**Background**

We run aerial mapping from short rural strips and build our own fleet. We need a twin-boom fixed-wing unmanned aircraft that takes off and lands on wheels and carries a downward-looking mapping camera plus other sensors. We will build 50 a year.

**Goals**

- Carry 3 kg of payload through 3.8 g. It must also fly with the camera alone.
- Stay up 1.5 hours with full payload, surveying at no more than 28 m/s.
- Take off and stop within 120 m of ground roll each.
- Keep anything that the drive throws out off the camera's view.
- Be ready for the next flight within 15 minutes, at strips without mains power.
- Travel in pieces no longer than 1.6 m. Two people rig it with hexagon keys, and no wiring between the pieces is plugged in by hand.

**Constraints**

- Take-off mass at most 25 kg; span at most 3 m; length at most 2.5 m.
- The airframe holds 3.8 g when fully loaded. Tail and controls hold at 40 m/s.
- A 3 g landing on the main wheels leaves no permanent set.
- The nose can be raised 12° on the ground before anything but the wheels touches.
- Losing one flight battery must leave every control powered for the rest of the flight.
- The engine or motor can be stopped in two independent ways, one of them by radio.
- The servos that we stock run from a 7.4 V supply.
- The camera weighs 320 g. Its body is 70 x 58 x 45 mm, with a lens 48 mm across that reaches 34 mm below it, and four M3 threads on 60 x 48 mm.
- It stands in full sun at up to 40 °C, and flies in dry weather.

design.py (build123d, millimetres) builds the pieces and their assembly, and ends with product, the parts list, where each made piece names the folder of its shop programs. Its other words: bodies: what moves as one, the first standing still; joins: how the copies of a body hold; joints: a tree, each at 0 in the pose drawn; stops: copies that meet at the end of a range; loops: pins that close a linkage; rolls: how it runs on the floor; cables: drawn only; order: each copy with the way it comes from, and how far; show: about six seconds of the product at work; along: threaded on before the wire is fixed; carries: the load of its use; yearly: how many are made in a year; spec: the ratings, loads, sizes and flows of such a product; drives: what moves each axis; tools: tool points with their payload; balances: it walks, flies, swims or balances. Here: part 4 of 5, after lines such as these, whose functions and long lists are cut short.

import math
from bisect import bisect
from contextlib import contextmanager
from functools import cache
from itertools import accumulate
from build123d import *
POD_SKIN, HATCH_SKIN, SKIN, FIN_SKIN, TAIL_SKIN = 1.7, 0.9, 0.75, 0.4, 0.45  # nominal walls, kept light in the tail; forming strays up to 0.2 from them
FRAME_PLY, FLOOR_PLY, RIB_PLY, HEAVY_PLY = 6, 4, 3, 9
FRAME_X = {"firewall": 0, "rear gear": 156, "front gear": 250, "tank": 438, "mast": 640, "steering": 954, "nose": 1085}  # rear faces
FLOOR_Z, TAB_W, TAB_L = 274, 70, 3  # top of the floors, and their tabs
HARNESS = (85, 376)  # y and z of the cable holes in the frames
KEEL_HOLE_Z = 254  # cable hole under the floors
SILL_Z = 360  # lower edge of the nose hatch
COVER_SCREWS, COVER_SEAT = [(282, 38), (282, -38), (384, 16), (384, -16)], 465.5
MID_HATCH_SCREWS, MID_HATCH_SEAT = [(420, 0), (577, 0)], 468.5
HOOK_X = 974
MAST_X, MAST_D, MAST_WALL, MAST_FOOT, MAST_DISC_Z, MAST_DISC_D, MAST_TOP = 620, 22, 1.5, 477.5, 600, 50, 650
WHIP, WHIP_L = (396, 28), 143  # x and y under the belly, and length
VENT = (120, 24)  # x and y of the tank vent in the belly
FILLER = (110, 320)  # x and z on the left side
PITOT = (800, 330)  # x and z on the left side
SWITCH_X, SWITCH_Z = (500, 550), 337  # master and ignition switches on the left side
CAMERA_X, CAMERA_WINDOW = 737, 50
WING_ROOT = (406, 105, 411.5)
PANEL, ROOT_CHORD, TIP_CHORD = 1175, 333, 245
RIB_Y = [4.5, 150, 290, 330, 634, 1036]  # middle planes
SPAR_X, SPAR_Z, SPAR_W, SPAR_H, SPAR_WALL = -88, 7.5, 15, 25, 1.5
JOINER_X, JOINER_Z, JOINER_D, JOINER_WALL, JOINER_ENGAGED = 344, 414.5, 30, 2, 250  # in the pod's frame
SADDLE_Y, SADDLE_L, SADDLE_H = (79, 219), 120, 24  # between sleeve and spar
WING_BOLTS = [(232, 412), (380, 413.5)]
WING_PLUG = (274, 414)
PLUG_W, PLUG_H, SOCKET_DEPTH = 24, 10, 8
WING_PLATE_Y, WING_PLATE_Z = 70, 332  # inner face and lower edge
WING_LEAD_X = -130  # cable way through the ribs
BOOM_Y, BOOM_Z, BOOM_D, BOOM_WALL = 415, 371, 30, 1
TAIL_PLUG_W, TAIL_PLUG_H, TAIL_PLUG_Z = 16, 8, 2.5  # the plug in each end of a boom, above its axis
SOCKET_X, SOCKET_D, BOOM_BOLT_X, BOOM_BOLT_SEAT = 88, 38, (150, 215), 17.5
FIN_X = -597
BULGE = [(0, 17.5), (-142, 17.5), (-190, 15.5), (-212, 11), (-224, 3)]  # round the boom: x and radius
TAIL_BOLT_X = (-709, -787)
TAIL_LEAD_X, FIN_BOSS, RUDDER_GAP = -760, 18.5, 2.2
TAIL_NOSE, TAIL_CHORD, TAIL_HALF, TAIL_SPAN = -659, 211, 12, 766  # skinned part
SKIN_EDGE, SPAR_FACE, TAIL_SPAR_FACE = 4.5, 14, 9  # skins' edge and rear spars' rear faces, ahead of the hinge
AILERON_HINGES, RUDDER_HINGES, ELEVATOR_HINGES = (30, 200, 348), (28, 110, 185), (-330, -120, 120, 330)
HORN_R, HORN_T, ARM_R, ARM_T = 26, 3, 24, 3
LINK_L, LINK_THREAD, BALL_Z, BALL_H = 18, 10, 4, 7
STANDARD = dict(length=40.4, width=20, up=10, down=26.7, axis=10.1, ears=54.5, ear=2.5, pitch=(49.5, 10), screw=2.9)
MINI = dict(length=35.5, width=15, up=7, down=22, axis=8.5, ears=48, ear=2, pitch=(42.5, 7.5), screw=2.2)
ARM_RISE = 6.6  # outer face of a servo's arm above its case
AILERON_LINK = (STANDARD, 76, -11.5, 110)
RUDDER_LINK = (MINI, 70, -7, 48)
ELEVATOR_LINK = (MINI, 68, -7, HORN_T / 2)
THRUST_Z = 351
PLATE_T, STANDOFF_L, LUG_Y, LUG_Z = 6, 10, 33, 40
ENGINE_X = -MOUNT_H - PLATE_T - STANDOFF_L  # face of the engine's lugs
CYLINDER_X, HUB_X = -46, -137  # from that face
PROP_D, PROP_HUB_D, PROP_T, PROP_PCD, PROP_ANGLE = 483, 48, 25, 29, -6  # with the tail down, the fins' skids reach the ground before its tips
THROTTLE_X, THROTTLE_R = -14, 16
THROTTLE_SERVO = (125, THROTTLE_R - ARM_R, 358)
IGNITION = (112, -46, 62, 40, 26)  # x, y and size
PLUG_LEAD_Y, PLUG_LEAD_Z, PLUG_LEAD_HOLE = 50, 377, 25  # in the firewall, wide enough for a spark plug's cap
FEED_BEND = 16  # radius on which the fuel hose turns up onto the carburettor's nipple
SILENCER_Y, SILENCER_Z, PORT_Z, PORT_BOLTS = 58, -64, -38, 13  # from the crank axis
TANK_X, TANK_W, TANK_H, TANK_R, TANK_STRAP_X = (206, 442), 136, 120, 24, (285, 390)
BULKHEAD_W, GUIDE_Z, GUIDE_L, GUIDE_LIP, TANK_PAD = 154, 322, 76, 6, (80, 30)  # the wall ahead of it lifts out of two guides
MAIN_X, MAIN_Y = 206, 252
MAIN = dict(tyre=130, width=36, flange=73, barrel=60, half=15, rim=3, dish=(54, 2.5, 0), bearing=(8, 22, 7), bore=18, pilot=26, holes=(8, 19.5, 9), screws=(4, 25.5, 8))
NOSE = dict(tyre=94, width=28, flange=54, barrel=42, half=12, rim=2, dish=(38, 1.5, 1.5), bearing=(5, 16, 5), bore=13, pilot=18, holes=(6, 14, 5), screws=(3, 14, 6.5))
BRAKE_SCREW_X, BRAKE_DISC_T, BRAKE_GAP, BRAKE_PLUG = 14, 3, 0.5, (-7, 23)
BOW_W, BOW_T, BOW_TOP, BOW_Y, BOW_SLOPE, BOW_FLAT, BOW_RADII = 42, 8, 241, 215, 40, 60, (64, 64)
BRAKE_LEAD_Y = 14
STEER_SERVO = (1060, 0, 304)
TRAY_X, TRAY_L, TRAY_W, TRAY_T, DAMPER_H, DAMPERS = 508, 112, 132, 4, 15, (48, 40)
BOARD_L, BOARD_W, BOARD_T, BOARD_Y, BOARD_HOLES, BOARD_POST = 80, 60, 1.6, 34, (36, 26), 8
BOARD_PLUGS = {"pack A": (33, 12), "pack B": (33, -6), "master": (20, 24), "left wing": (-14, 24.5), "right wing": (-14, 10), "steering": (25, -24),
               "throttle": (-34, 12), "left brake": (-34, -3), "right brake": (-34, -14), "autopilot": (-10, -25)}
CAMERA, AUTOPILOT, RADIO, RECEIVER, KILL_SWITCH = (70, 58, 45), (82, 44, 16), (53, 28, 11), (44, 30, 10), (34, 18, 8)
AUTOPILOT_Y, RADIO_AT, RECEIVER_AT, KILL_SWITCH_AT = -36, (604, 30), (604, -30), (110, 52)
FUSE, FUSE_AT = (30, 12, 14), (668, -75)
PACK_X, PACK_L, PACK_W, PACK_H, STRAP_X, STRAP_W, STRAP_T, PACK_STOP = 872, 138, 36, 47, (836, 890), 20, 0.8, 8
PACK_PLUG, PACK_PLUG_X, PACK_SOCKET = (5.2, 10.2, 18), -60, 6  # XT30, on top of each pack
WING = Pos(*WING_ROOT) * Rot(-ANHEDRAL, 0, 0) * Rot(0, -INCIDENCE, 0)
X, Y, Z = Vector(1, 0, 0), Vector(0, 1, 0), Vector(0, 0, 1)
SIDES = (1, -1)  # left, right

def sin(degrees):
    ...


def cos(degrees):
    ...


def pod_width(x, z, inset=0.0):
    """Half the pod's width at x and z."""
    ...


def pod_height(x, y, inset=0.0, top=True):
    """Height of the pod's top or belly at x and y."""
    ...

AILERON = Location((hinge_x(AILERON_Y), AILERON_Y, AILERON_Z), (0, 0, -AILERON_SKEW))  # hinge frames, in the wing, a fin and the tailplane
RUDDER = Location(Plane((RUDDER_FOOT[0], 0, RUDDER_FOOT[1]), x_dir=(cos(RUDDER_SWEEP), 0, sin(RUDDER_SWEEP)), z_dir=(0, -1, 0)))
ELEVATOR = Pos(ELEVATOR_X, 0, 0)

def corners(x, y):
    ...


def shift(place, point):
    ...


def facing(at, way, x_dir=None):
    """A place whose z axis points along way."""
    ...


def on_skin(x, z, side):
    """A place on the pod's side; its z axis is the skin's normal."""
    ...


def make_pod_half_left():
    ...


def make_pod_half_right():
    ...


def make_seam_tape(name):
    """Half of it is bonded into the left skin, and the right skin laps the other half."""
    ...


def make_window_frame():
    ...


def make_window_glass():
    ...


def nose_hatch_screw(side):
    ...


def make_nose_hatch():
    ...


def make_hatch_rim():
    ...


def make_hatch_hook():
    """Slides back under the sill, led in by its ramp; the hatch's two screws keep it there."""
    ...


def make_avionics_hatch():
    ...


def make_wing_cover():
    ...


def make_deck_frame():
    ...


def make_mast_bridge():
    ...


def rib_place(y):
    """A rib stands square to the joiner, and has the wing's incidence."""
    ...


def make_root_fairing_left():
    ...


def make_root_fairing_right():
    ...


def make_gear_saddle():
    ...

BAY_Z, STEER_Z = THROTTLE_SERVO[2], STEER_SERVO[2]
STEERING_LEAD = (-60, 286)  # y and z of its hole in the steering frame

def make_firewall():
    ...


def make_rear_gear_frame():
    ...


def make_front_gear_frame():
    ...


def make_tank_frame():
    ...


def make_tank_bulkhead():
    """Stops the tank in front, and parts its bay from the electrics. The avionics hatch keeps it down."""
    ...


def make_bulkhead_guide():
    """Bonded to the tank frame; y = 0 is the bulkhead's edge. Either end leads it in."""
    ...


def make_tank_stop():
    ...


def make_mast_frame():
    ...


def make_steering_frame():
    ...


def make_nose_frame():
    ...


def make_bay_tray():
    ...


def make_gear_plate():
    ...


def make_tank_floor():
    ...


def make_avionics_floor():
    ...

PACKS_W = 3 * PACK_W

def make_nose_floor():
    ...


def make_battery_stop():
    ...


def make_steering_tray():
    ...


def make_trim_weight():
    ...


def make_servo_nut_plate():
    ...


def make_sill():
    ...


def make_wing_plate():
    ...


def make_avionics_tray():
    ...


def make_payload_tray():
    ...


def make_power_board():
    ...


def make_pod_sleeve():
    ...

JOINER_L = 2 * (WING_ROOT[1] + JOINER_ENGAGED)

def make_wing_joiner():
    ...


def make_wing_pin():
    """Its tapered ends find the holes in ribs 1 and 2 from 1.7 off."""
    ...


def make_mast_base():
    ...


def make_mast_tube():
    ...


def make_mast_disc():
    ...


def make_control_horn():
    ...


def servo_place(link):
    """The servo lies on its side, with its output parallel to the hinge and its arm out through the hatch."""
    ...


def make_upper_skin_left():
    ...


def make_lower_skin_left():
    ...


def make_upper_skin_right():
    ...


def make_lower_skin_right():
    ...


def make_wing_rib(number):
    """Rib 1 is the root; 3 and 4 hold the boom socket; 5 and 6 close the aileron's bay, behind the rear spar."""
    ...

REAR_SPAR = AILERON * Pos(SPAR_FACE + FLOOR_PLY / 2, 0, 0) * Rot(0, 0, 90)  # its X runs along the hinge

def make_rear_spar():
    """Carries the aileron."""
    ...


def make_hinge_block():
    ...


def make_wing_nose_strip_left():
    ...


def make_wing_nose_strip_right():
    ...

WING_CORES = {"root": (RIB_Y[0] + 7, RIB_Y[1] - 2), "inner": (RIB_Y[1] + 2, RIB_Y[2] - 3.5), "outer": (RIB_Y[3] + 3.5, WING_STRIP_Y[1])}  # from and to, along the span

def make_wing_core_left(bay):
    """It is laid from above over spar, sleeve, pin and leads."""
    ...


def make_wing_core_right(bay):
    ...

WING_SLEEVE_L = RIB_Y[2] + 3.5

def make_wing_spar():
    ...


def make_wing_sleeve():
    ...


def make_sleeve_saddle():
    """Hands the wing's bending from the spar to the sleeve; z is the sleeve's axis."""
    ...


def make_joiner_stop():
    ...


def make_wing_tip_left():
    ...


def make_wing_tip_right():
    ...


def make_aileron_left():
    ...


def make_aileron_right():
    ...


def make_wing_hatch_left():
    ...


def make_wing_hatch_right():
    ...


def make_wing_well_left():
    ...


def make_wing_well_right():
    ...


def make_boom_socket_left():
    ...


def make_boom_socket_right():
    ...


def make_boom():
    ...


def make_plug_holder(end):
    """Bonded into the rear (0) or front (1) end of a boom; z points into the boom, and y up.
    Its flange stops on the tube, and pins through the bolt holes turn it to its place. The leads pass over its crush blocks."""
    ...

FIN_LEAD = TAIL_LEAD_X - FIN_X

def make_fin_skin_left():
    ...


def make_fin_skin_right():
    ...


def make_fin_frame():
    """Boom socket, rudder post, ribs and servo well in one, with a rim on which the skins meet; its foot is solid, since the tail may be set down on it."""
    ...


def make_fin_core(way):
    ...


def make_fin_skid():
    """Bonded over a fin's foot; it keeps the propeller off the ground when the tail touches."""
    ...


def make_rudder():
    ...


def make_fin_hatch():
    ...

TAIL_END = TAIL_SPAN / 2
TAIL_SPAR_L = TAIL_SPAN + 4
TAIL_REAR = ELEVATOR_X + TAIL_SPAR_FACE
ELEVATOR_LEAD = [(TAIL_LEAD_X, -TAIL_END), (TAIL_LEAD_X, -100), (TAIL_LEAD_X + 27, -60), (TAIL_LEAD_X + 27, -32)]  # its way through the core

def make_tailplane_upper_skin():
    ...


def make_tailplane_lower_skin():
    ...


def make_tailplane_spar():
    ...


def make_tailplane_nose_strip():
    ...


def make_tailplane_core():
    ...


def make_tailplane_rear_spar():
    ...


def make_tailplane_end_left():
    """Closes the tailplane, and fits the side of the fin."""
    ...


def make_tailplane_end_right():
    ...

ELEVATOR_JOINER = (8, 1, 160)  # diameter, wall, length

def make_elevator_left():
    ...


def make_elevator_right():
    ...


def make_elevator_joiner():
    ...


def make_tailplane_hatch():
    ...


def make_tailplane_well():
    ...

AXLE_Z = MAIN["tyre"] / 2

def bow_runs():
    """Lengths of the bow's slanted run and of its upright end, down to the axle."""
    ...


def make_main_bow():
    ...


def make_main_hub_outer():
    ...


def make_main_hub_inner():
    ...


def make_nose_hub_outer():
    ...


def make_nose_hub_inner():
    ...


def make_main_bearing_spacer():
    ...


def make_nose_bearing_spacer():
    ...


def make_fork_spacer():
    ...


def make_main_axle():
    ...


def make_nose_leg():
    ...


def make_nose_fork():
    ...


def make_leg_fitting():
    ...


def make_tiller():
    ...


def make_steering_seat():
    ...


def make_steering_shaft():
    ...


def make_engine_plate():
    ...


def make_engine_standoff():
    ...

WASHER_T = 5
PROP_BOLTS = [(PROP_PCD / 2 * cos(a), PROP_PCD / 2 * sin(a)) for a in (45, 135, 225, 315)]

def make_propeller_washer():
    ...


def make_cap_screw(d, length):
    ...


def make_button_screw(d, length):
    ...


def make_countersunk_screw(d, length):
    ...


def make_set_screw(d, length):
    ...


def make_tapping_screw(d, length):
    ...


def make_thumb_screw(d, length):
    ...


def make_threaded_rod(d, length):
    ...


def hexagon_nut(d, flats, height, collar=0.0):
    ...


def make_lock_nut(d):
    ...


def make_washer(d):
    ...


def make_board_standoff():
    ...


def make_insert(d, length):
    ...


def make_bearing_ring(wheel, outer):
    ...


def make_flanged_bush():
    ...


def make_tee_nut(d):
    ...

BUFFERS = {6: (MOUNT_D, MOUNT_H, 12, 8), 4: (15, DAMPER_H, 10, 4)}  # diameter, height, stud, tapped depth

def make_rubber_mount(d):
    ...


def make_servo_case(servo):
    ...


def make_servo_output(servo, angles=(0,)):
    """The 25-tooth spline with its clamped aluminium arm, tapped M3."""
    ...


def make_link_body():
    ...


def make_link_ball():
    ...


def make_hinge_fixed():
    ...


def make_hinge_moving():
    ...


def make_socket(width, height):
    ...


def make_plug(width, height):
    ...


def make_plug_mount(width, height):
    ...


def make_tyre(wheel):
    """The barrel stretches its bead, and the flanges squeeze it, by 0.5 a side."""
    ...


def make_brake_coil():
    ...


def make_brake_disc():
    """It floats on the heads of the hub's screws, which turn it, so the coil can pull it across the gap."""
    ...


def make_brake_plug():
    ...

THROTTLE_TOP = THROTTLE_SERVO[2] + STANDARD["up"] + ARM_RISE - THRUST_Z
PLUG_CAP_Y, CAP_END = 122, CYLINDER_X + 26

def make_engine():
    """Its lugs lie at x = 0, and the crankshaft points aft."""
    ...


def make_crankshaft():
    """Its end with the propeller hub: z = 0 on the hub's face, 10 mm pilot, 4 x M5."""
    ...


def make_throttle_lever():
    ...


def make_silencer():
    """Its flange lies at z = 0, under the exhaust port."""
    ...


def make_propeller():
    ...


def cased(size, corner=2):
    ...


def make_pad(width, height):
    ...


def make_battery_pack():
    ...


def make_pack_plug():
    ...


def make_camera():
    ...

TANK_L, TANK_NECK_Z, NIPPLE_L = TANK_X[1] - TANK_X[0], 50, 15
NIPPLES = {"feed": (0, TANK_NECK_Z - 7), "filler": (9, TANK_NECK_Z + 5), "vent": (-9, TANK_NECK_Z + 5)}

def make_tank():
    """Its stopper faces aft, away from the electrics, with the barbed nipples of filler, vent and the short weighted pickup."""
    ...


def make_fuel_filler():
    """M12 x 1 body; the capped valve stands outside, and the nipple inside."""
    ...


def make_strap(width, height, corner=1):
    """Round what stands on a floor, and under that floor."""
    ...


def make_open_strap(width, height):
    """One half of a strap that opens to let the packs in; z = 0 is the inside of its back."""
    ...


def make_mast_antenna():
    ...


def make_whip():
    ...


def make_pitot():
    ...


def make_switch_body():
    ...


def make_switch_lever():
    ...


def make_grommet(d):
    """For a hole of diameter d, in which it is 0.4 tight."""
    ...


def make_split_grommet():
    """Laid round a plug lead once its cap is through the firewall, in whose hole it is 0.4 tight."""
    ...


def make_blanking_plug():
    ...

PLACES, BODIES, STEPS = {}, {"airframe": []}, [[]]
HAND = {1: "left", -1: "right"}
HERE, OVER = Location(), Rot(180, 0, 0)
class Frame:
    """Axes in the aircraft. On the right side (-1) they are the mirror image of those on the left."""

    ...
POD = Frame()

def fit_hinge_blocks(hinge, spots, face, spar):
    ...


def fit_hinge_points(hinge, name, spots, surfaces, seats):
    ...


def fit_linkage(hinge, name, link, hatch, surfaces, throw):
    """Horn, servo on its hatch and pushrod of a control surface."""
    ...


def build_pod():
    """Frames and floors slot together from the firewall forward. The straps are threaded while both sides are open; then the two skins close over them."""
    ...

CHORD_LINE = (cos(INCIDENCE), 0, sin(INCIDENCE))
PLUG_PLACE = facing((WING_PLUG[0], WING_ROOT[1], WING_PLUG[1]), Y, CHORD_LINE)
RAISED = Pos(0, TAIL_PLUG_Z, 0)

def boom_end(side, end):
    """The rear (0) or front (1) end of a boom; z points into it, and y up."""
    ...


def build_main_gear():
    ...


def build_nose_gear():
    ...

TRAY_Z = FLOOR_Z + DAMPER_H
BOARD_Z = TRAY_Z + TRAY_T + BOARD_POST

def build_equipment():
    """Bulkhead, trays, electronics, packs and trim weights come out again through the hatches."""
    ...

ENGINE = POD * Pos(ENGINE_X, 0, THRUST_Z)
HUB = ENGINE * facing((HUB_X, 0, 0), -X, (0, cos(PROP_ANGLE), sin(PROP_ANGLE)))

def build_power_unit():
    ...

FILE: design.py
def build_wing(side):
    hand, square, wing = HAND[side], Frame(HERE, side), Frame(WING, side)
    span, hinge = shift(WING, Y) - shift(WING, (0, 0, 0)), wing * AILERON
    with square.group(f"{hand} wing", Y * (JOINER_ENGAGED + 10)):
        spar = wing.fit("Wing spar", Pos(SPAR_X, PANEL / 2, SPAR_Z))
        ribs = {n: square.fit(f"Wing rib {n}", rib_place(RIB_Y[n - 1]), span * (-10 - RIB_Y[n - 1]), glue=[spar]) for n in (4, 3, 2, 1)}
        saddles = [square.fit("Sleeve saddle", facing((JOINER_X, WING_ROOT[1] + y, JOINER_Z), Y, CHORD_LINE), X * 90, glue=[spar]) for y in SADDLE_Y]
        with square.group(f"{hand} sleeve", -Y * (WING_SLEEVE_L + 5)):
            sleeve = square.fit("Wing sleeve", facing((JOINER_X, WING_ROOT[1], JOINER_Z), Y), glue=[ribs[1], ribs[2], ribs[3], *saddles])
            square.fit("Joiner stop", facing((JOINER_X, JOINER_L / 2 + 0.1, JOINER_Z), Y), Y * 50, glue=[sleeve])
        square.fasten("Tee nut M6", [facing((x, WING_ROOT[1] + HEAVY_PLY, z), Y) for x, z in WING_BOLTS], 10, glue=[ribs[1]])
        square.fit("Wing plug", PLUG_PLACE, -Y * 12, glue=[square.fit("Wing plug mount", PLUG_PLACE, -Y * 12, glue=[ribs[1]])])
        cores = [wing.fit(f"{bay.capitalize()} wing core {hand}", HERE, Z * 50, glue=[spar]) for bay in WING_CORES]
        with hinge.group(f"{hand} rear spar", -X * 30):
            rear = wing.fit("Rear spar", REAR_SPAR, glue=cores[2:])
            seats = fit_hinge_blocks(hinge, AILERON_HINGES, SPAR_FACE, rear)
        ribs |= {n: square.fit(f"Wing rib {n}", rib_place(RIB_Y[n - 1]), -X * 10, glue=[rear]) for n in (5, 6)}
        inside = [*ribs.values(), rear, *cores, wing.fit(f"Wing nose strip {hand}", HERE, X * 10, glue=cores)]
        with wing.group(f"{hand} lower skin", -Z * 30):
            lower = wing.fit(f"Lower skin {hand}", glue=inside)
            hinge.fit(f"Wing well {hand}", HERE, Z * 40, glue=[lower])
        socket = square.fit(f"Boom socket {hand}", HERE, shift(rib_place(0), -Z * 50) - shift(rib_place(0), (0, 0, 0)), glue=[ribs[3], ribs[4], lower])
        boom_end(side, 1).fit("Tail lead socket", RAISED, Z * 165, glue=[socket])
        upper = wing.fit(f"Upper skin {hand}", HERE, Z * 50, glue=[*inside, lower])
        wing.fit(f"Wing tip {hand}", HERE, Y * 12, glue=[spar, lower, upper])
        name = f"{hand} aileron"
        with hinge.group(name, -X * 35):
            aileron = hinge.fit(f"Aileron {hand}", body=name)
            fit_hinge_points(hinge, name, AILERON_HINGES, [aileron] * 3, seats)
        fit_linkage(hinge, name, AILERON_LINK, f"Wing hatch {hand}", [aileron], 20)
    for (x, z), way_in in zip(WING_BOLTS, ([Z * 22, -X * 50, Z * 60], [Z * 30, -X * 40, Z * 70])):  # through the rear bay, and the opening under the wing cover
        square.fit("Wing screw", facing((x, WING_PLATE_Y, z), -Y), -Y * 85, *way_in)
    with square.group(f"{hand} boom", -X * 175):
        boom = square.fit("Boom", Pos(0, BOOM_Y, BOOM_Z))
        for number, holder in enumerate(("Rear plug holder", "Front plug holder")):
            end = boom_end(side, number)
            mount = end.fit("Tail plug mount", RAISED, -Z * 30, glue=[end.fit(holder, HERE, -Z * 100, glue=[boom])])
            end.fit("Tail lead plug", RAISED, -Z * 30, glue=[mount])
    square.fasten("Cap screw M5x45", [facing((x, BOOM_Y + BOOM_BOLT_SEAT, BOOM_Z), Y) for x in BOOM_BOLT_X], 48)
    square.fasten("Lock nut M5", [facing((x, BOOM_Y - BOOM_BOLT_SEAT, BOOM_Z), -Y) for x in BOOM_BOLT_X], 12)


TAIL = POD * Pos(0, 0, BOOM_Z)


def build_tailplane():
    spar = TAIL.fit("Tailplane spar", facing((TAIL_BOLT_X[0], -TAIL_SPAR_L / 2, 0), Y))
    core, hinge = TAIL.fit("Tailplane core", HERE, Z * 25, glue=[spar]), TAIL * ELEVATOR
    with TAIL.group("tailplane rear spar", -X * 30):
        rear = TAIL.fit("Tailplane rear spar", Pos(TAIL_REAR, 0, 0), glue=[core])
        seats = fit_hinge_blocks(hinge, ELEVATOR_HINGES, TAIL_SPAR_FACE, rear)
    inside = [core, rear, TAIL.fit("Tailplane nose strip", Pos(TAIL_NOSE, 0, 0), X * 10, glue=[core])]
    with TAIL.group("tailplane lower skin", -Z * 20):
        lower = TAIL.fit("Tailplane lower skin", glue=inside)
        hinge.fit("Tailplane well", HERE, Z * 25, glue=[lower])
    upper = TAIL.fit("Tailplane upper skin", HERE, Z * 20, glue=[*inside, lower])
    for side in SIDES:
        end = TAIL.fit(f"Tailplane end {HAND[side]}", HERE, Y * side * 15, glue=[spar, lower, upper])
        TAIL.fasten("Insert M4x6", [facing((x, side * (BOOM_Y - FIN_BOSS), 0), Y * side) for x in TAIL_BOLT_X], 25, press=[end])  # melted in
    with hinge.group("elevator", -X * 35):
        joiner = hinge.fit("Elevator joiner", facing(-Y * ELEVATOR_JOINER[2] / 2, Y), body="elevator")
        halves = {side: hinge.fit(f"Elevator {HAND[side]}", HERE, Y * side * 90, body="elevator", glue=[joiner]) for side in SIDES}
        fit_hinge_points(hinge, "elevator", ELEVATOR_HINGES, [halves[1 if y > 0 else -1] for y in ELEVATOR_HINGES], seats)
    fit_linkage(hinge, "elevator", ELEVATOR_LINK, "Tailplane hatch", halves.values(), 25)


def fin_frame(side):
    return TAIL * Pos(FIN_X, side * BOOM_Y, 0)


def build_fin(side):
    """Both fins are alike, with the linkage on their left."""
    fin, name = fin_frame(side), f"{HAND[side]} rudder"
    hinge = fin * RUDDER
    with fin.group(f"{HAND[side]} fin", Y * side * 30):
        frame = fin.fit("Fin frame")
        boom_end(side, 0).fit("Tail lead socket", RAISED, Z * 150, glue=[frame])
        with fin.group(name, -Y * 25):
            rudder = hinge.fit("Rudder", body=name)
            fit_hinge_points(hinge, name, RUDDER_HINGES, [rudder] * 3, [[frame]] * 3)
        skin = fin.fit("Fin skin left", HERE, Y * 25, glue=[frame])
        cores = [fin.fit(f"{part} fin core", HERE, -Y * 30, glue=[skin]) for part in ("Upper", "Lower")]
        other = fin.fit("Fin skin right", HERE, -Y * 25, glue=[frame, *cores, skin])
        fin.fit("Fin skid", HERE, -Z * 20, glue=[skin, other])
        fit_linkage(hinge, name, RUDDER_LINK, "Fin hatch", [rudder], 25)
        if side > 0:
            fin.fasten("Blanking plug", [facing((FIN_LEAD, BULGE[0][1] - 0.15, 0), Y)], 6, press=[skin])


def tail_screws(x):
    POD.fasten("Cap screw M4x45", [facing((x, side * (BOOM_Y + FIN_BOSS), BOOM_Z), Y * side) for side in SIDES], 48)


def build_aircraft():
    build_pod()
    build_main_gear()
    build_nose_gear()
    build_equipment()
    build_power_unit()
    POD.fit("Wing joiner", facing((JOINER_X, -JOINER_L / 2, JOINER_Z), Y), Y * (JOINER_L / 2 + WING_ROOT[1] + 5))
    for side in SIDES:
        build_wing(side)
    with POD.group("tail", -X * 160):
        build_tailplane()
        for side in SIDES:
            build_fin(side)
        tail_screws(TAIL_BOLT_X[1])
    tail_screws(TAIL_BOLT_X[0])
    for name, screws, seat, length in (("Avionics hatch", MID_HATCH_SCREWS, MID_HATCH_SEAT, 12), ("Wing cover", COVER_SCREWS, COVER_SEAT, 25)):
        POD.fit(name, HERE, Z * 60)
        POD.fasten(f"Countersunk screw M3x{length}", [Pos(*p, seat - 4 + length) for p in screws], length + 4)
    with POD.group("nose hatch", X * 12, Z * 140):
        rim = POD.fit("Hatch rim", Pos(0, 0, SILL_Z), -Z * 10, glue=[POD.fit("Nose hatch")])
        POD.fit("Hatch hook", Pos(HOOK_X, 0, SILL_Z), -Z * 10, glue=[rim])
    POD.fasten("Button screw M3x6", map(nose_hatch_screw, SIDES), 8)
    HUB.fit("Propeller", HERE, Z * 35, body="propeller")
    HUB.fit("Propeller washer", Pos(0, 0, PROP_T), Z * 10, body="propeller")
    HUB.fasten("Cap screw M5x40", [Pos(*p, PROP_T + WASHER_T) for p in PROP_BOLTS], 42, "propeller")


build_aircraft()


# ---------------------------------------------------------------- wiring
def cable(d, finish, *points):
    return {"d": d, "finish": finish, "through": [["airframe", [round(v, 1) for v in point]] for point in points]}


def plug(name, rise=14):
    """A lead's first two points, up from its plug on the power board."""
    x, y = TRAY_X + BOARD_PLUGS[name][0], BOARD_Y + BOARD_PLUGS[name][1]
    return (x, y, BOARD_Z + BOARD_T + 0.5), (x, y, BOARD_Z + BOARD_T + rise)


def servo_lead(frame, servo):
    """A lead's last two points, into the end of a servo's case."""
    return [frame.point(servo["axis"] + out, 0, 6 - servo["down"]) for out in (5, 0.3)]


def wing_leads(side):
    square, wing, fin = Frame(HERE, side), Frame(WING, side), fin_frame(side)
    (y, z), (x, height), root = HARNESS, WING_PLUG, WING_ROOT[1]
    start = plug(f"{HAND[side]} wing", 25)
    to_root = cable(5, "black rubber", *start, (start[0][0] - 8, start[0][1] / 2 + side * 15, 362), square.point(468, y - 9, z), square.point(447, y, z),
                    square.point(400, y, z), square.point(320, y - 1, z + 2), square.point(x + 12, y - 4, 392), square.point(x, y - 3, height - 6),
                    square.point(x, y + 6, height), square.point(x, root - 8.3, height))
    duct = lambda span, ahead=0: wing.point(WING_LEAD_X + ahead, span, SPAR_Z + 1)
    out = lambda ahead: [square.point(x + ahead, root + HEAVY_PLY + 0.3, height), duct(60, ahead), duct(RIB_Y[1], ahead), duct(RIB_Y[2] - 20, ahead)]
    aileron = cable(4, "red plastic", *out(-6), duct(RIB_Y[3], -5), duct(RIB_Y[3] + 30, -2), duct(500), duct(660), duct(690, 5), wing.point(-116, 706, 6),
                    *servo_lead(wing * AILERON * servo_place(AILERON_LINK), STANDARD))
    at = lambda x, z: square.point(x, BOOM_Y, BOOM_Z + z)
    socket = lambda end, aside=0: boom_end(side, end).point(aside, TAIL_PLUG_Z, -SOCKET_DEPTH - 0.3)
    pins = lambda end: boom_end(side, end).point(0, TAIL_PLUG_Z, HEAVY_PLY + 0.3)
    to_boom = cable(5, "black rubber", *out(3), duct(RIB_Y[2], 3), at(280, 35), at(278, 16), at(265, TAIL_PLUG_Z + 1), socket(1))
    in_boom = cable(5, "black rubber", pins(1), *[at(x, 8) for x in (BOOM_BOLT_X[1] + 6, BOOM_BOLT_X[1] - 8, BOOM_BOLT_X[0], -300, TAIL_BOLT_X[0] + 60, TAIL_BOLT_X[0] + 8, TAIL_BOLT_X[0] - 6)], pins(0))
    rudder = cable(4, "red plastic", socket(0, -2), fin.point(FIN_LEAD + 7, -1, 5), fin.point(FIN_LEAD, 0, 14), fin.point(FIN_LEAD + 3, -1, 30),
                   fin.point(FIN_LEAD + 2, -4, 48), fin.point(FIN_LEAD - 4, -4, 66), *servo_lead(fin * RUDDER * servo_place(RUDDER_LINK), MINI))
    leads = [to_root, aileron, to_boom, in_boom, rudder]
    if side < 0:
        across = lambda y: (TAIL_LEAD_X, y, BOOM_Z)
        leads.append(cable(4, "red plastic", socket(0, 3), (TAIL_LEAD_X + 6, 4 - BOOM_Y, BOOM_Z + 1), across(13 - BOOM_Y), across(-TAIL_END), across(-250), across(-130),
                           *[(x, y, BOOM_Z + 3.2) for x, y in ELEVATOR_LEAD[1:3]], (ELEVATOR_LEAD[3][0], -42, BOOM_Z + 3.2), *servo_lead(TAIL * ELEVATOR * servo_place(ELEVATOR_LINK), MINI)))
    return leads


def brake_lead(side):
    """Under the floors, and taped down the inside of the bow."""
    at, (slant, upright) = Frame(HERE, side).point, bow_runs()
    x, under = MAIN_X + BRAKE_PLUG[0], BOW_TOP - BOW_T - 1.6
    shoulder = [(BOW_FLAT + (BOW_RADII[0] - 1.6) * sin(a), under - (BOW_RADII[0] - 1.6) * (1 - cos(a))) for a in (0, BOW_SLOPE / 2, BOW_SLOPE)]
    leg = [(shoulder[2][0] + slant * k * cos(BOW_SLOPE), shoulder[2][1] - slant * k * sin(BOW_SLOPE)) for k in (0.5, 1)]
    return cable(2, "black rubber", *plug(f"{HAND[side]} brake", 12), (TRAY_X - 24, 8 + side * 2, 326), (TRAY_X - 20 + side * 2, -4, 300), (TRAY_X - 22 + side * 2, -4, 280),
                 at(TRAY_X - 40, 4, KEEL_HOLE_Z + 3), at(FRAME_X["tank"], 5, KEEL_HOLE_Z), at(350, 6, KEEL_HOLE_Z), at(FRAME_X["front gear"], 7, KEEL_HOLE_Z),
                 at(MAIN_X + 12, BRAKE_LEAD_Y - 1, KEEL_HOLE_Z + 2), at(MAIN_X, BRAKE_LEAD_Y, 248), at(MAIN_X, BRAKE_LEAD_Y, BOW_TOP), at(MAIN_X, BRAKE_LEAD_Y, under), at(MAIN_X, BRAKE_LEAD_Y + 9, under - 5),
                 at(MAIN_X, 44, under), *[at(x + 4, y, z) for y, z in shoulder + leg], at(x, BOW_Y - BOW_T - 12, AXLE_Z + upright + 28),
                 at(x, BOW_Y - BOW_T - 7, AXLE_Z + BRAKE_PLUG[1] + 26.3))


def pod_leads():
    y, z = HARNESS
    pack_x, pack_z = PACK_X + PACK_PLUG_X, FLOOR_Z + PACK_H - PACK_SOCKET + PACK_PLUG[2] + 0.3
    pack = lambda k, lane: [(FRAME_X["mast"], lane, 345), (CAMERA_X, lane, 348), (CAMERA_X + 38, lane, 355), (pack_x - 14, (2 * k * PACK_W + lane) / 3, pack_z + 24),
                            (pack_x, k * PACK_W, pack_z + 10), (pack_x, k * PACK_W, pack_z)]
    pilot = lambda x, y=0: [(TRAY_X + x, AUTOPILOT_Y + y, TRAY_Z + TRAY_T + AUTOPILOT[2] + rise) for rise in (0.3, 12)]
    switch = lambda k, x: [(SWITCH_X[k] + x, pod_width(SWITCH_X[k], SWITCH_Z, POD_SKIN) - out, SWITCH_Z) for out in (38, 28.3)]
    top = lambda at, size, x: [(at[0] + x, at[1], FLOOR_Z + size[2] + rise) for rise in (12, 0.3)]
    aft = lambda dz: [(470, y - 12, z + dz), (447, y, z + dz), (350, y + 3, z + dz), (253, y, z + dz), (200, y - 1.5, z - 8 + 0.8 * dz), (159, y - 3, z - 8 + 0.8 * dz)]
    kill = lambda x, y=0: [(KILL_SWITCH_AT[0] + x, KILL_SWITCH_AT[1] + y, BAY_Z + KILL_SWITCH[2] + rise) for rise in (10, 0.3)]
    box = lambda dy, dz: [(IGNITION[0] - IGNITION[2] / 2 - out, IGNITION[1] + dy, BAY_Z + dz) for out in (0.3, 12)]
    nipple = lambda name: [(TANK_X[0] - NIPPLE_L - out, NIPPLES[name][0], FLOOR_Z + NIPPLES[name][1]) for out in (0.3, 5)]
    feed_loop = [(ENGINE_X + 26, FEED_BEND * (1 - cos(a)), THRUST_Z - 20.3 - FEED_BEND * sin(a)) for a in range(180, -1, -30)]
    belly = pod_height(*VENT, top=False)
    leads = [
        cable(4, "red plastic", *plug("pack A", 20), (575, 50, 342), *pack(1, 48)),
        cable(4, "red plastic", *plug("pack B", 20), (575, 30, 342), *pack(0, 38)),
        cable(3, "red plastic", *plug("master", 12), (SWITCH_X[0] + 16, 52, 332), *switch(0, 0)),
        cable(3, "red plastic", plug("master")[0], (TRAY_X + 18, 50, 318), (SWITCH_X[0] + 4, 46, 330), *switch(0, -9.5)),
        cable(4, "grey plastic", *plug("autopilot"), (TRAY_X - 10, -10, 330), *pilot(-10, 6)[::-1]),
        cable(4, "grey plastic", *pilot(34, 10), (570, -5, 322), *top(RADIO_AT, RADIO, -15)),
        cable(4, "grey plastic", *pilot(34, -4), (570, -34, 322), *top(RECEIVER_AT, RECEIVER, -12)),
        cable(2.5, "black rubber", *top(RECEIVER_AT, RECEIVER, 14)[::-1], (MAST_X, -10, 380), (MAST_X, 0, 440), (MAST_X, 0, MAST_FOOT), (MAST_X, 0, MAST_DISC_Z - 5.3)),
        cable(2.5, "black rubber", (RADIO_AT[0] - RADIO[0] / 2 - 0.3, RADIO_AT[1] - 8, FLOOR_Z + 6), (TRAY_X + 52, 16, FLOOR_Z + 6), (TRAY_X + 25, 8, 268), (480, 2, KEEL_HOLE_Z + 1),
              (FRAME_X["tank"] + 3, 0, KEEL_HOLE_Z), (420, 8, 259), (WHIP[0] + 6, WHIP[1] - 4, 260), (*WHIP, 247.5)),
        cable(2, "grey plastic", *pilot(24, -14), (590, -20, 352), (FRAME_X["mast"], -10, 354), (CAMERA_X - 40, 0, 352), (CAMERA_X - 20, 0, TRAY_Z + TRAY_T + CAMERA[2] + 0.3)),
        cable(3, "clear", *pilot(24, 16), (590, 50, 355), (FRAME_X["mast"], 58, 350), (760, 62, 336), (PITOT[0] - 6, 72, PITOT[1]), (PITOT[0], pod_width(PITOT[0] - 7, PITOT[1]) - 8.3, PITOT[1])),
        cable(4, "red plastic", *plug("steering"), (580, -10, 340), (FRAME_X["mast"], -56, 340), (CAMERA_X, -68, 334), (830, -68, 318), (925, -64, 289), (FRAME_X["steering"] + 3, *STEERING_LEAD),
              (990, -46, 286), (1030, -28, 284), (1064, -22, 283), (1078, -11, 283), (STEER_SERVO[0] + STANDARD["axis"] + 0.3, -2, 283)),
        cable(4, "red plastic", *plug("throttle", 25), *aft(-7), (140, 60, 374), (147, 24, 380), (148, -2, 369), (THROTTLE_SERVO[0] + STANDARD["axis"] + 0.3, THROTTLE_SERVO[1], BAY_Z + 7.5)),
        cable(2, "grey plastic", *plug("throttle", 20), *aft(-10.5), (135, 66, 378), *kill(10, -4)),
        cable(4, "red plastic", *pack(-1, -44)[:0:-1], (698, -66, 322), *top(FUSE_AT, FUSE, 10)),
        cable(2.5, "red plastic", *top(FUSE_AT, FUSE, -10)[::-1], (654, -56, 320), (FRAME_X["mast"], -30, 345), (590, 20, 350), *switch(1, 0)),
        cable(2.5, "red plastic", *switch(1, -9.5)[::-1], (515, 58, 362), *aft(7), (135, 74, 382), *kill(0, 4)),
        cable(2.5, "red plastic", *kill(-12)[::-1], (76, 20, 392), (60, -14, 392), *box(14, 20)[::-1]),
        cable(2.5, "black rubber", *box(8, 8), (40, -24, 380), (5, -18, 384), (-28, -16, 384), (-60, -12, THRUST_Z + 41), (-110, -3, THRUST_Z + 37), (ENGINE_X - 88 + 0.3, 0, THRUST_Z + 24)),
        cable(5, "yellow rubber", *nipple("feed"), (159, 0, 317), (70, 0, 320), (30, 6, 339), (4, 17, 349), (-11, 27, 344), *feed_loop),
        cable(5, "yellow rubber", *nipple("filler"), (159, 11, 328), (128, 22, 324), *[shift(on_skin(*FILLER, 1), (0, 0, -inside)) for inside in (44, 30, 20.3)]),
        cable(5, "yellow rubber", *nipple("vent"), (175, -18, 331), (173, -36, 348), (174, -38, 384), (176, -22, 405), (178, 12, 405), (180, 30, 382), (180, 32, 330),
              (170, 30, 304), (150, 27, 296), (127, 24, 286), *[(*VENT, belly + rise) for rise in (16, 4, -5)]),  # its loop stands above the full tank
    ]
    for side in SIDES:
        at = Frame(HERE, side).point
        leads.append(cable(6, "stainless steel", *box(-12 if side < 0 else 0, 18), *([(52, -20, 396), (44, 24, 394), (28, 46, 381)] if side > 0 else []),
                           *[at(x, PLUG_LEAD_Y, PLUG_LEAD_Z) for x in (12, 2, -4)], at(-16, 62, THRUST_Z + 24), at(-26, 88, THRUST_Z + 17), at(-44, PLUG_CAP_Y - 6, THRUST_Z + 3),
                           at(ENGINE_X + CAP_END + 0.3, PLUG_CAP_Y, THRUST_Z)))
    return leads


# ---------------------------------------------------------------- assembly
def copies(name, piece):
    return [place * piece for place in PLACES[name]]


if __name__ == "__main__":
    assembly = Compound(children=[
        *copies("Firewall", make_firewall()),  # Firewall
        *copies("Bay tray", make_bay_tray()),  # Bay tray
        *copies("Servo nut plate", make_servo_nut_plate()),  # Servo nut plate
        *copies("Rear gear frame", make_rear_gear_frame()),  # Rear gear frame
        *copies("Gear plate", make_gear_plate()),  # Gear plate
        *copies("Front gear frame", make_front_gear_frame()),  # Front gear frame
        *copies("Tank floor", make_tank_floor()),  # Tank floor
        *copies("Tank frame", make_tank_frame()),  # Tank frame
        *copies("Bulkhead guide", make_bulkhead_guide()),  # Bulkhead guide
        *copies("Tank stop", make_tank_stop()),  # Tank stop
        *copies("Tank bulkhead", make_tank_bulkhead()),  # Tank bulkhead
        *copies("Tank pad", make_pad(*TANK_PAD)),  # Tank pad
        *copies("Avionics floor", make_avionics_floor()),  # Avionics floor
        *copies("Mast frame", make_mast_frame()),  # Mast frame
        *copies("Nose floor", make_nose_floor()),  # Nose floor
        *copies("Battery stop", make_battery_stop()),  # Battery stop
        *copies("Battery pad", make_pad(PACKS_W - 12, HEAVY_PLY)),  # Battery pad
        *copies("Steering frame", make_steering_frame()),  # Steering frame
        *copies("Steering seat", make_steering_seat()),  # Steering seat
        *copies("Steering bush", make_flanged_bush()),  # Steering bush
        *copies("Steering tray", make_steering_tray()),  # Steering tray
        *copies("Nose frame", make_nose_frame()),  # Nose frame
        *copies("Wing plate", make_wing_plate()),  # Wing plate
        *copies("Sill", make_sill()),  # Sill
        *copies("Pod half left", make_pod_half_left()),  # Pod half left
        *copies("Rear keel tape", make_seam_tape("Rear keel tape")),  # Rear keel tape
        *copies("Middle keel tape", make_seam_tape("Middle keel tape")),  # Middle keel tape
        *copies("Front keel tape", make_seam_tape("Front keel tape")),  # Front keel tape
        *copies("Top tape", make_seam_tape("Top tape")),  # Top tape
        *copies("Window frame", make_window_frame()),  # Window frame
        *copies("Window glass", make_window_glass()),  # Window glass
        *copies("Deck frame", make_deck_frame()),  # Deck frame
        *copies("Mast bridge", make_mast_bridge()),  # Mast bridge
        *copies("Switch", make_switch_body()),  # Switch
        *copies("Switch lever", make_switch_lever()),  # Switch lever
        *copies("Panel nut", hexagon_nut(12, 14, 2.5)),  # Panel nut
        *copies("Fuel filler", make_fuel_filler()),  # Fuel filler
        *copies("Pod half right", make_pod_half_right()),  # Pod half right
        *copies("Root fairing left", make_root_fairing_left()),  # Root fairing left
        *copies("Wing socket", make_socket(PLUG_W, PLUG_H)),  # Wing socket
        *copies("Root fairing right", make_root_fairing_right()),  # Root fairing right
        *copies("Pod sleeve", make_pod_sleeve()),  # Pod sleeve
        *copies("Wing pin", make_wing_pin()),  # Wing pin
        *copies("Gear saddle", make_gear_saddle()),  # Gear saddle
        *copies("Pitot probe", make_pitot()),  # Pitot probe
        *copies("Vent grommet", make_grommet(8)),  # Vent grommet
        *copies("Whip aerial", make_whip()),  # Whip aerial
        *copies("Main bow", make_main_bow()),  # Main bow
        *copies("Lead grommet", make_grommet(5)),  # Lead grommet
        *copies("Main axle", make_main_axle()),  # Main axle
        *copies("Brake coil", make_brake_coil()),  # Brake coil
        *copies("Brake plug", make_brake_plug()),  # Brake plug
        *copies("Main hub outer", make_main_hub_outer()),  # Main hub outer
        *copies("Bearing 608 outer ring", make_bearing_ring(MAIN, True)),  # Bearing 608 outer ring
        *copies("Bearing 608 inner ring", make_bearing_ring(MAIN, False)),  # Bearing 608 inner ring
        *copies("Main tyre", make_tyre(MAIN)),  # Main tyre
        *copies("Main bearing spacer", make_main_bearing_spacer()),  # Main bearing spacer
        *copies("Main hub inner", make_main_hub_inner()),  # Main hub inner
        *copies("Brake disc", make_brake_disc()),  # Brake disc
        *copies("Servo case", make_servo_case(STANDARD)),  # Servo case
        *copies("Steering servo case", make_servo_case(STANDARD)),  # Steering servo case
        *copies("Servo output double", make_servo_output(STANDARD, (0, 180))),  # Servo output double
        *copies("Steering shaft", make_steering_shaft()),  # Steering shaft
        *copies("Leg fitting", make_leg_fitting()),  # Leg fitting
        *copies("Nose leg", make_nose_leg()),  # Nose leg
        *copies("Nose fork", make_nose_fork()),  # Nose fork
        *copies("Nose hub outer", make_nose_hub_outer()),  # Nose hub outer
        *copies("Bearing 625 outer ring", make_bearing_ring(NOSE, True)),  # Bearing 625 outer ring
        *copies("Bearing 625 inner ring", make_bearing_ring(NOSE, False)),  # Bearing 625 inner ring
        *copies("Nose tyre", make_tyre(NOSE)),  # Nose tyre
        *copies("Nose bearing spacer", make_nose_bearing_spacer()),  # Nose bearing spacer
        *copies("Nose hub inner", make_nose_hub_inner()),  # Nose hub inner
        *copies("Fork spacer", make_fork_spacer()),  # Fork spacer
        *copies("Tiller", make_tiller()),  # Tiller
        *copies("Ball link", make_link_body()),  # Ball link
        *copies("Link ball", make_link_ball()),  # Link ball
        *copies("Fuel tank", make_tank()),  # Fuel tank
        *copies("Tank strap", make_strap(TANK_W, TANK_H, TANK_R)),  # Tank strap
        *copies("Ignition fuse", cased(FUSE)),  # Ignition fuse
        *copies("Telemetry radio", cased(RADIO)),  # Telemetry radio
        *copies("Satellite receiver", cased(RECEIVER)),  # Satellite receiver
        *copies("Tray damper", make_rubber_mount(4)),  # Tray damper
        *copies("Avionics tray", make_avionics_tray()),  # Avionics tray
        *copies("Board standoff", make_board_standoff()),  # Board standoff
        *copies("Power board", make_power_board()),  # Power board
        *copies("Autopilot", cased(AUTOPILOT, 4)),  # Autopilot
        *copies("Payload tray", make_payload_tray()),  # Payload tray
        *copies("Camera", make_camera()),  # Camera
        *copies("Battery pack", make_battery_pack()),  # Battery pack
        *copies("Pack plug", make_pack_plug()),  # Pack plug
        *copies("Battery strap", make_open_strap(PACKS_W, FLOOR_PLY + PACK_H)),  # Battery strap
        *copies("Battery strap flap", make_open_strap(PACKS_W + 2 * STRAP_T, 0.8 * PACK_H)),  # Battery strap flap
        *copies("Trim weight", make_trim_weight()),  # Trim weight
        *copies("Mast base", make_mast_base()),  # Mast base
        *copies("Mast tube", make_mast_tube()),  # Mast tube
        *copies("Mast disc", make_mast_disc()),  # Mast disc
        *copies("Mast antenna", make_mast_antenna()),  # Mast antenna
        *copies("Ignition box", cased(IGNITION[2:], 4)),  # Ignition box
        *copies("Ignition strap", make_strap(*IGNITION[3:])),  # Ignition strap
        *copies("Kill switch", cased(KILL_SWITCH)),  # Kill switch
        *copies("Split grommet", make_split_grommet()),  # Split grommet
        *copies("Servo output", make_servo_output(STANDARD)),  # Servo output
        *copies("Engine mount", make_rubber_mount(6)),  # Engine mount
        *copies("Engine", make_engine()),  # Engine
        *copies("Crankshaft", make_crankshaft()),  # Crankshaft
        *copies("Throttle lever", make_throttle_lever()),  # Throttle lever
        *copies("Engine standoff", make_engine_standoff()),  # Engine standoff
        *copies("Engine plate", make_engine_plate()),  # Engine plate
        *copies("Silencer", make_silencer()),  # Silencer
        *copies("Wing joiner", make_wing_joiner()),  # Wing joiner
        *copies("Wing spar", make_wing_spar()),  # Wing spar
        *copies("Wing rib 5", make_wing_rib(5)),  # Wing rib 5
        *copies("Wing rib 4", make_wing_rib(4)),  # Wing rib 4
        *copies("Wing rib 3", make_wing_rib(3)),  # Wing rib 3
        *copies("Wing rib 2", make_wing_rib(2)),  # Wing rib 2
        *copies("Wing rib 1", make_wing_rib(1)),  # Wing rib 1
        *copies("Wing rib 6", make_wing_rib(6)),  # Wing rib 6
        *copies("Rear spar", make_rear_spar()),  # Rear spar
        *copies("Hinge block", make_hinge_block()),  # Hinge block
        *copies("Wing plug mount", make_plug_mount(PLUG_W, PLUG_H)),  # Wing plug mount
        *copies("Root wing core left", make_wing_core_left("root")),  # Root wing core left
        *copies("Inner wing core left", make_wing_core_left("inner")),  # Inner wing core left
        *copies("Outer wing core left", make_wing_core_left("outer")),  # Outer wing core left
        *copies("Root wing core right", make_wing_core_right("root")),  # Root wing core right
        *copies("Inner wing core right", make_wing_core_right("inner")),  # Inner wing core right
        *copies("Outer wing core right", make_wing_core_right("outer")),  # Outer wing core right
        *copies("Wing nose strip left", make_wing_nose_strip_left()),  # Wing nose strip left
        *copies("Wing nose strip right", make_wing_nose_strip_right()),  # Wing nose strip right
        *copies("Sleeve saddle", make_sleeve_saddle()),  # Sleeve saddle
        *copies("Wing sleeve", make_wing_sleeve()),  # Wing sleeve
        *copies("Joiner stop", make_joiner_stop()),  # Joiner stop
        *copies("Wing plug", make_plug(PLUG_W, PLUG_H)),  # Wing plug
        *copies("Lower skin left", make_lower_skin_left()),  # Lower skin left
        *copies("Boom socket left", make_boom_socket_left()),  # Boom socket left
        *copies("Tail lead socket", make_socket(TAIL_PLUG_W, TAIL_PLUG_H)),  # Tail lead socket
        *copies("Wing well left", make_wing_well_left()),  # Wing well left
        *copies("Upper skin left", make_upper_skin_left()),  # Upper skin left
        *copies("Wing tip left", make_wing_tip_left()),  # Wing tip left
        *copies("Aileron left", make_aileron_left()),  # Aileron left
        *copies("Hinge point fixed", make_hinge_fixed()),  # Hinge point fixed
        *copies("Hinge point moving", make_hinge_moving()),  # Hinge point moving
        *copies("Control horn", make_control_horn()),  # Control horn
        *copies("Wing hatch left", make_wing_hatch_left()),  # Wing hatch left
        *copies("Wing screw", make_thumb_screw(6, 45)),  # Wing screw
        *copies("Boom", make_boom()),  # Boom
        *copies("Rear plug holder", make_plug_holder(0)),  # Rear plug holder
        *copies("Front plug holder", make_plug_holder(1)),  # Front plug holder
        *copies("Tail plug mount", make_plug_mount(TAIL_PLUG_W, TAIL_PLUG_H)),  # Tail plug mount
        *copies("Tail lead plug", make_plug(TAIL_PLUG_W, TAIL_PLUG_H)),  # Tail lead plug
        *copies("Lower skin right", make_lower_skin_right()),  # Lower skin right
        *copies("Boom socket right", make_boom_socket_right()),  # Boom socket right
        *copies("Wing well right", make_wing_well_right()),  # Wing well right
        *copies("Upper skin right", make_upper_skin_right()),  # Upper skin right
        *copies("Wing tip right", make_wing_tip_right()),  # Wing tip right
        *copies("Aileron right", make_aileron_right()),  # Aileron right
        *copies("Wing hatch right", make_wing_hatch_right()),  # Wing hatch right
        *copies("Tailplane spar", make_tailplane_spar()),  # Tailplane spar
        *copies("Tailplane core", make_tailplane_core()),  # Tailplane core

        *copies("Tailplane nose strip", make_tailplane_nose_strip()),  # Tailplane nose strip
        *copies("Tailplane rear spar", make_tailplane_rear_spar()),  # Tailplane rear spar
        *copies("Tailplane lower skin", make_tailplane_lower_skin()),  # Tailplane lower skin
        *copies("Tailplane well", make_tailplane_well()),  # Tailplane well
        *copies("Tailplane upper skin", make_tailplane_upper_skin()),  # Tailplane upper skin
        *copies("Tailplane end left", make_tailplane_end_left()),  # Tailplane end left
        *copies("Tailplane end right", make_tailplane_end_right()),  # Tailplane end right
        *copies("Elevator joiner", make_elevator_joiner()),  # Elevator joiner
        *copies("Elevator left", make_elevator_left()),  # Elevator left
        *copies("Elevator right", make_elevator_right()),  # Elevator right
        *copies("Tailplane hatch", make_tailplane_hatch()),  # Tailplane hatch
        *copies("Mini servo case", make_servo_case(MINI)),  # Mini servo case
        *copies("Mini servo output", make_servo_output(MINI)),  # Mini servo output
        *copies("Fin frame", make_fin_frame()),  # Fin frame
        *copies("Upper fin core", make_fin_core(1)),  # Upper fin core
        *copies("Lower fin core", make_fin_core(-1)),  # Lower fin core
        *copies("Rudder", make_rudder()),  # Rudder
        *copies("Fin skin left", make_fin_skin_left()),  # Fin skin left
        *copies("Fin skin right", make_fin_skin_right()),  # Fin skin right
        *copies("Fin skid", make_fin_skid()),  # Fin skid
        *copies("Fin hatch", make_fin_hatch()),  # Fin hatch
        *copies("Blanking plug", make_blanking_plug()),  # Blanking plug
        *copies("Avionics hatch", make_avionics_hatch()),  # Avionics hatch
        *copies("Wing cover", make_wing_cover()),  # Wing cover
        *copies("Nose hatch", make_nose_hatch()),  # Nose hatch
        *copies("Hatch rim", make_hatch_rim()),  # Hatch rim
        *copies("Hatch hook", make_hatch_hook()),  # Hatch hook
        *copies("Propeller", make_propeller()),  # Propeller
        *copies("Propeller washer", make_propeller_washer()),  # Propeller washer
        *copies("Button screw M3x6", make_button_screw(3, 6)),  # Button screw M3x6
        *copies("Button screw M3x8", make_button_screw(3, 8)),  # Button screw M3x8
        *copies("Button screw M4x8", make_button_screw(4, 8)),  # Button screw M4x8
        *copies("Cap screw M3x5", make_cap_screw(3, 5)),  # Cap screw M3x5
        *copies("Cap screw M3x8", make_cap_screw(3, 8)),  # Cap screw M3x8
        *copies("Cap screw M3x12", make_cap_screw(3, 12)),  # Cap screw M3x12
        *copies("Cap screw M3x14", make_cap_screw(3, 14)),  # Cap screw M3x14
        *copies("Cap screw M3x16", make_cap_screw(3, 16)),  # Cap screw M3x16
        *copies("Cap screw M3x20", make_cap_screw(3, 20)),  # Cap screw M3x20
        *copies("Cap screw M4x16", make_cap_screw(4, 16)),  # Cap screw M4x16
        *copies("Cap screw M4x20", make_cap_screw(4, 20)),  # Cap screw M4x20
        *copies("Cap screw M4x45", make_cap_screw(4, 45)),  # Cap screw M4x45
        *copies("Cap screw M4x50", make_cap_screw(4, 50)),  # Cap screw M4x50
        *copies("Cap screw M5x16", make_cap_screw(5, 16)),  # Cap screw M5x16
        *copies("Cap screw M5x25", make_cap_screw(5, 25)),  # Cap screw M5x25
        *copies("Cap screw M5x40", make_cap_screw(5, 40)),  # Cap screw M5x40
        *copies("Cap screw M5x45", make_cap_screw(5, 45)),  # Cap screw M5x45
        *copies("Cap screw M5x55", make_cap_screw(5, 55)),  # Cap screw M5x55
        *copies("Cap screw M6x12", make_cap_screw(6, 12)),  # Cap screw M6x12
        *copies("Cap screw M6x40", make_cap_screw(6, 40)),  # Cap screw M6x40
        *copies("Countersunk screw M3x12", make_countersunk_screw(3, 12)),  # Countersunk screw M3x12
        *copies("Countersunk screw M3x16", make_countersunk_screw(3, 16)),  # Countersunk screw M3x16
        *copies("Countersunk screw M3x25", make_countersunk_screw(3, 25)),  # Countersunk screw M3x25
        *copies("Insert M3x4", make_insert(3, 4)),  # Insert M3x4
        *copies("Insert M4x6", make_insert(4, 6)),  # Insert M4x6
        *copies("Lock nut M3", make_lock_nut(3)),  # Lock nut M3
        *copies("Lock nut M4", make_lock_nut(4)),  # Lock nut M4
        *copies("Lock nut M5", make_lock_nut(5)),  # Lock nut M5
        *copies("Lock nut M6", make_lock_nut(6)),  # Lock nut M6
        *copies("Lock nut M8", make_lock_nut(8)),  # Lock nut M8
        *copies("Pushrod M3x50", make_threaded_rod(3, 50)),  # Pushrod M3x50
        *copies("Pushrod M3x52", make_threaded_rod(3, 52)),  # Pushrod M3x52
        *copies("Pushrod M3x56", make_threaded_rod(3, 56)),  # Pushrod M3x56
        *copies("Pushrod M3x58", make_threaded_rod(3, 58)),  # Pushrod M3x58
        *copies("Pushrod M3x120", make_threaded_rod(3, 120)),  # Pushrod M3x120
        *copies("Set screw M4x6", make_set_screw(4, 6)),  # Set screw M4x6
        *copies("Set screw M4x8", make_set_screw(4, 8)),  # Set screw M4x8
        *copies("Tapping screw 2.2x6.5", make_tapping_screw(2.2, 6.5)),  # Tapping screw 2.2x6.5
        *copies("Tapping screw 2.9x9.5", make_tapping_screw(2.9, 9.5)),  # Tapping screw 2.9x9.5
        *copies("Tee nut M4", make_tee_nut(4)),  # Tee nut M4
        *copies("Tee nut M6", make_tee_nut(6)),  # Tee nut M6
        *copies("Thin nut M3", hexagon_nut(3, 5.5, 1.5)),  # Thin nut M3
        *copies("Thin nut M12x1", hexagon_nut(12, 18, 6)),  # Thin nut M12x1
        *copies("Washer M4", make_washer(4)),  # Washer M4
        *copies("Washer M6", make_washer(6)),  # Washer M6
    ])


# ---------------------------------------------------------------- product
GREY, BLACK = "#cbcbd4 paint", "#26262a paint"  # two-pack, proof against petrol
ALUMINIUM = "aluminium 6061-T6"


def made(material, finish, *names, **more):
    return {name: {"folder": name.lower().replace(" ", "_"), "material": material, "finish": finish, **more} for name in names}


def both(*names):
    return [f"{name} {hand}" for name in names for hand in HAND.values()]


def thread(d, start, end, male=False, pitch=None):
    return {"male": male, "d": d, "pitch": pitch or {3: 0.5, 4: 0.7, 5: 0.8, 6: 1, 8: 1.25, 10: 1.5}[d], "from": list(start), "to": list(end)}


def bought(name, material, finish, grams, *threads):
    return {"bought": name, "material": material, "finish": finish, "grams": grams, **({"threads": list(threads)} if threads else {})}


def arm_threads(servo, *xs):
    return [thread(3, (x, 0, servo["up"] + ARM_RISE), (x, 0, servo["up"] + ARM_RISE - ARM_T)) for x in xs]


def mount_threads(d):
    _, height, stud, depth = BUFFERS[d]
    return thread(d, (0, 0, 0), (0, 0, -stud), True), thread(d, (0, 0, height), (0, 0, height - depth))


FASTENERS = {"Cap screw": "ISO4762", "Button screw": "ISO7380", "Countersunk screw": "ISO10642", "Set screw": "ISO4026", "Tapping screw": "TAPPING",
             "Lock nut": "ISO10511", "Thin nut": "ISO4035", "Washer": "ISO7089", "Insert": "INSERT", "Pushrod": "ROD"}
ENGINE_NAME = "petrol engine, two-cylinder two-stroke flat twin 61 cm3, 5.2 kW at 8500 rpm, with pump carburettor, spark plugs and Hall sensor"
SERVO_NAME = "standard brushless servo 40 x 20, 7.4 V, 2 N m, 2.6 A at stall, metal gears, sealed against vapour, with sealed plug and aluminium arm"
STEERING_NAME = "standard brushless servo 40 x 20, 7.4 V, 4 N m, 3.5 A at stall, steel gears, with aluminium arm"
MINI_NAME = "mini brushless servo 35 x 15, 7.4 V, 2.1 N m, 2.6 A at stall, steel gears, sealed, with aluminium arm"
SWITCH_NAME = "sealed toggle switch M12 with detent, on-off, 30 A 12 V"

PIECES = {
    **made("ABS", GREY, *both("Pod half"), inside="#3a3a3e paint"),  # painted inside too, against petrol
    **made("ABS", GREY, "Nose hatch", inside="#3a3a3e plastic"),
    **made("ABS", GREY, *both("Upper skin", "Lower skin", "Fin skin"), "Tailplane upper skin", "Tailplane lower skin"),
    **made("PA12", GREY, "Avionics hatch", "Wing cover", "Rudder", "Fin hatch", "Tailplane hatch",
           *both("Root fairing", "Wing tip", "Aileron", "Wing hatch", "Boom socket", "Tailplane end", "Elevator")),
    **made("PA12", BLACK, "Gear saddle", "Fin skid"),
    **made("PA12", "#3a3a3e plastic", "Deck frame", "Mast bridge", "Hatch hook", "Window frame", "Bulkhead guide"),
    **made("PA12", "white plastic", "Fin frame", "Tailplane well", "Front plug holder", "Rear plug holder", "Sleeve saddle", *both("Wing well")),
    **made("plywood", "plywood", "Firewall", *(f"{name.capitalize()} frame" for name in list(FRAME_X)[1:]), "Bay tray", "Gear plate", "Tank floor", "Avionics floor",
           "Nose floor", "Battery stop", "Steering tray", "Sill", "Wing plate", "Hatch rim", "Avionics tray", "Payload tray", *(f"Wing rib {n}" for n in range(1, len(RIB_Y) + 1)),
           "Rear spar", "Joiner stop", "Tailplane rear spar", "Tank stop", "Tank bulkhead"),
    **made("spruce", "spruce", "Hinge block", "Tailplane nose strip", *both("Wing nose strip")),
    **made("foam", "white foam", "Tailplane core", "Upper fin core", "Lower fin core", *both(*(f"{bay.capitalize()} wing core" for bay in WING_CORES))),  # rigid PVC foam
    **made(ALUMINIUM, "aluminium", "Pod sleeve", "Wing joiner", "Wing pin", "Wing spar", "Wing sleeve", "Tailplane spar", "Elevator joiner", "Control horn",
           "Engine plate", "Engine standoff", "Propeller washer", "Leg fitting", "Tiller", "Steering seat", "Main hub outer", "Main hub inner", "Nose hub outer",
           "Nose hub inner", "Main bearing spacer", "Nose bearing spacer", "Fork spacer", "Servo nut plate"),
    **made(ALUMINIUM, GREY, "Mast tube", "Mast disc"),
    **made(ALUMINIUM, BLACK, "Boom", "Nose fork", "Mast base"),
    **made("aluminium 7075-T6", BLACK, "Main bow"),
    **made("spring steel", BLACK, "Nose leg"),
    **made("alloy steel 42CrMo4", "zinc steel", "Main axle", "Steering shaft"),  # bar quenched and tempered as sold
    **made("mild steel S235", "zinc steel", "Trim weight"),
    **made("FR4", "green", "Power board"),
    **{name: {"bought": f"{FASTENERS[kind]} {size}"} for name in PLACES for kind, _, size in [name.rpartition(" ")] if kind in FASTENERS},
    **{f"Bearing {size} {part} ring": {"bought": f"BEARING {size}"} for size in (608, 625) for part in ("inner", "outer")},
    "Engine": bought(ENGINE_NAME, "aluminium", "cast aluminium", 1300, *(thread(5, (0, y, z), (-11, y, z)) for y, z in corners(LUG_Y, LUG_Z)),
                     *(thread(5, (CYLINDER_X + x, y, PORT_Z), (CYLINDER_X + x, y, PORT_Z + 11)) for x, y in corners(PORT_BOLTS, SILENCER_Y))),
    "Crankshaft": bought(ENGINE_NAME, "steel", "aluminium", 256, *(thread(5, (*p, 0), (*p, -12)) for p in PROP_BOLTS)),
    "Throttle lever": bought(ENGINE_NAME, "steel", "zinc steel", 4, thread(3, (THROTTLE_R, 0, THROTTLE_TOP), (THROTTLE_R, 0, THROTTLE_TOP - ARM_T))),
    "Silencer": bought("can silencer for a 30 cm3 cylinder", "aluminium", "aluminium", 100),
    "Ignition box": bought("twin-cylinder electronic ignition 4.8 to 8.4 V, 0.9 A, sealed against vapour, with sealed plugs", "aluminium", "black paint", 190),
    "Kill switch": bought("optically isolated ignition switch, normally open, 8.4 V 3 A, sealed against vapour, with sealed plugs", "PA6", "black plastic", 15),
    "Propeller": bought("pusher propeller 19 x 14 inch, two wide blades, drilled 4 x M5", "beech", "beech", 115),
    "Engine mount": bought("heat-resisting anti-vibration bobbin 25 x 25, M6 stud and tapped hole", "silicone", "black rubber", 30, *mount_threads(6)),
    "Tray damper": bought("anti-vibration bobbin 15 x 15, M4 stud and tapped hole", "rubber", "black rubber", 7.6, *mount_threads(4)),
    "Fuel tank": bought("petrol tank 3.5 l, with weighted filter pickup, filler and vent", "HDPE", "white plastic", 230),
    "Servo case": bought(SERVO_NAME, "PA6-GF30", "black plastic", 58),
    "Servo output": bought(SERVO_NAME, "aluminium", "aluminium", 4, *arm_threads(STANDARD, ARM_R)),
    "Steering servo case": bought(STEERING_NAME, "aluminium", "black paint", 75),
    "Servo output double": bought(STEERING_NAME, "aluminium", "aluminium", 5, *arm_threads(STANDARD, ARM_R, -ARM_R)),
    "Mini servo case": bought(MINI_NAME, "aluminium", "black paint", 40),
    "Mini servo output": bought(MINI_NAME, "aluminium", "aluminium", 4, *arm_threads(MINI, ARM_R)),
    "Ball link": bought("ball link M3", "PA6-GF30", "black plastic", 0.6, thread(3, (LINK_L, 0, 0), (LINK_L - LINK_THREAD, 0, 0))),
    "Link ball": bought("ball link M3", "brass", "brass", 0.8),
    "Hinge point fixed": bought("pinned hinge point 4 mm, with barbed shanks", "PA6", "white plastic", 0.4),
    "Hinge point moving": bought("pinned hinge point 4 mm, with barbed shanks", "PA6", "white plastic", 0.4),
    "Main tyre": bought("foam-filled tyre 130 x 36", "rubber", "#38383b rubber", 135),
    "Nose tyre": bought("foam-filled tyre 94 x 28", "rubber", "#38383b rubber", 60),
    "Brake coil": bought("electromagnetic wheel brake coil 56 mm, 7.4 V 5 W, 2 N m", "steel", "zinc steel", 125, *(thread(3, (x, 0, 0), (x, 0, 8)) for x in (BRAKE_SCREW_X, -BRAKE_SCREW_X))),
    "Brake disc": bought("floating armature disc 60 x 3 for a wheel brake, with four drive holes", "steel", "steel", 53),
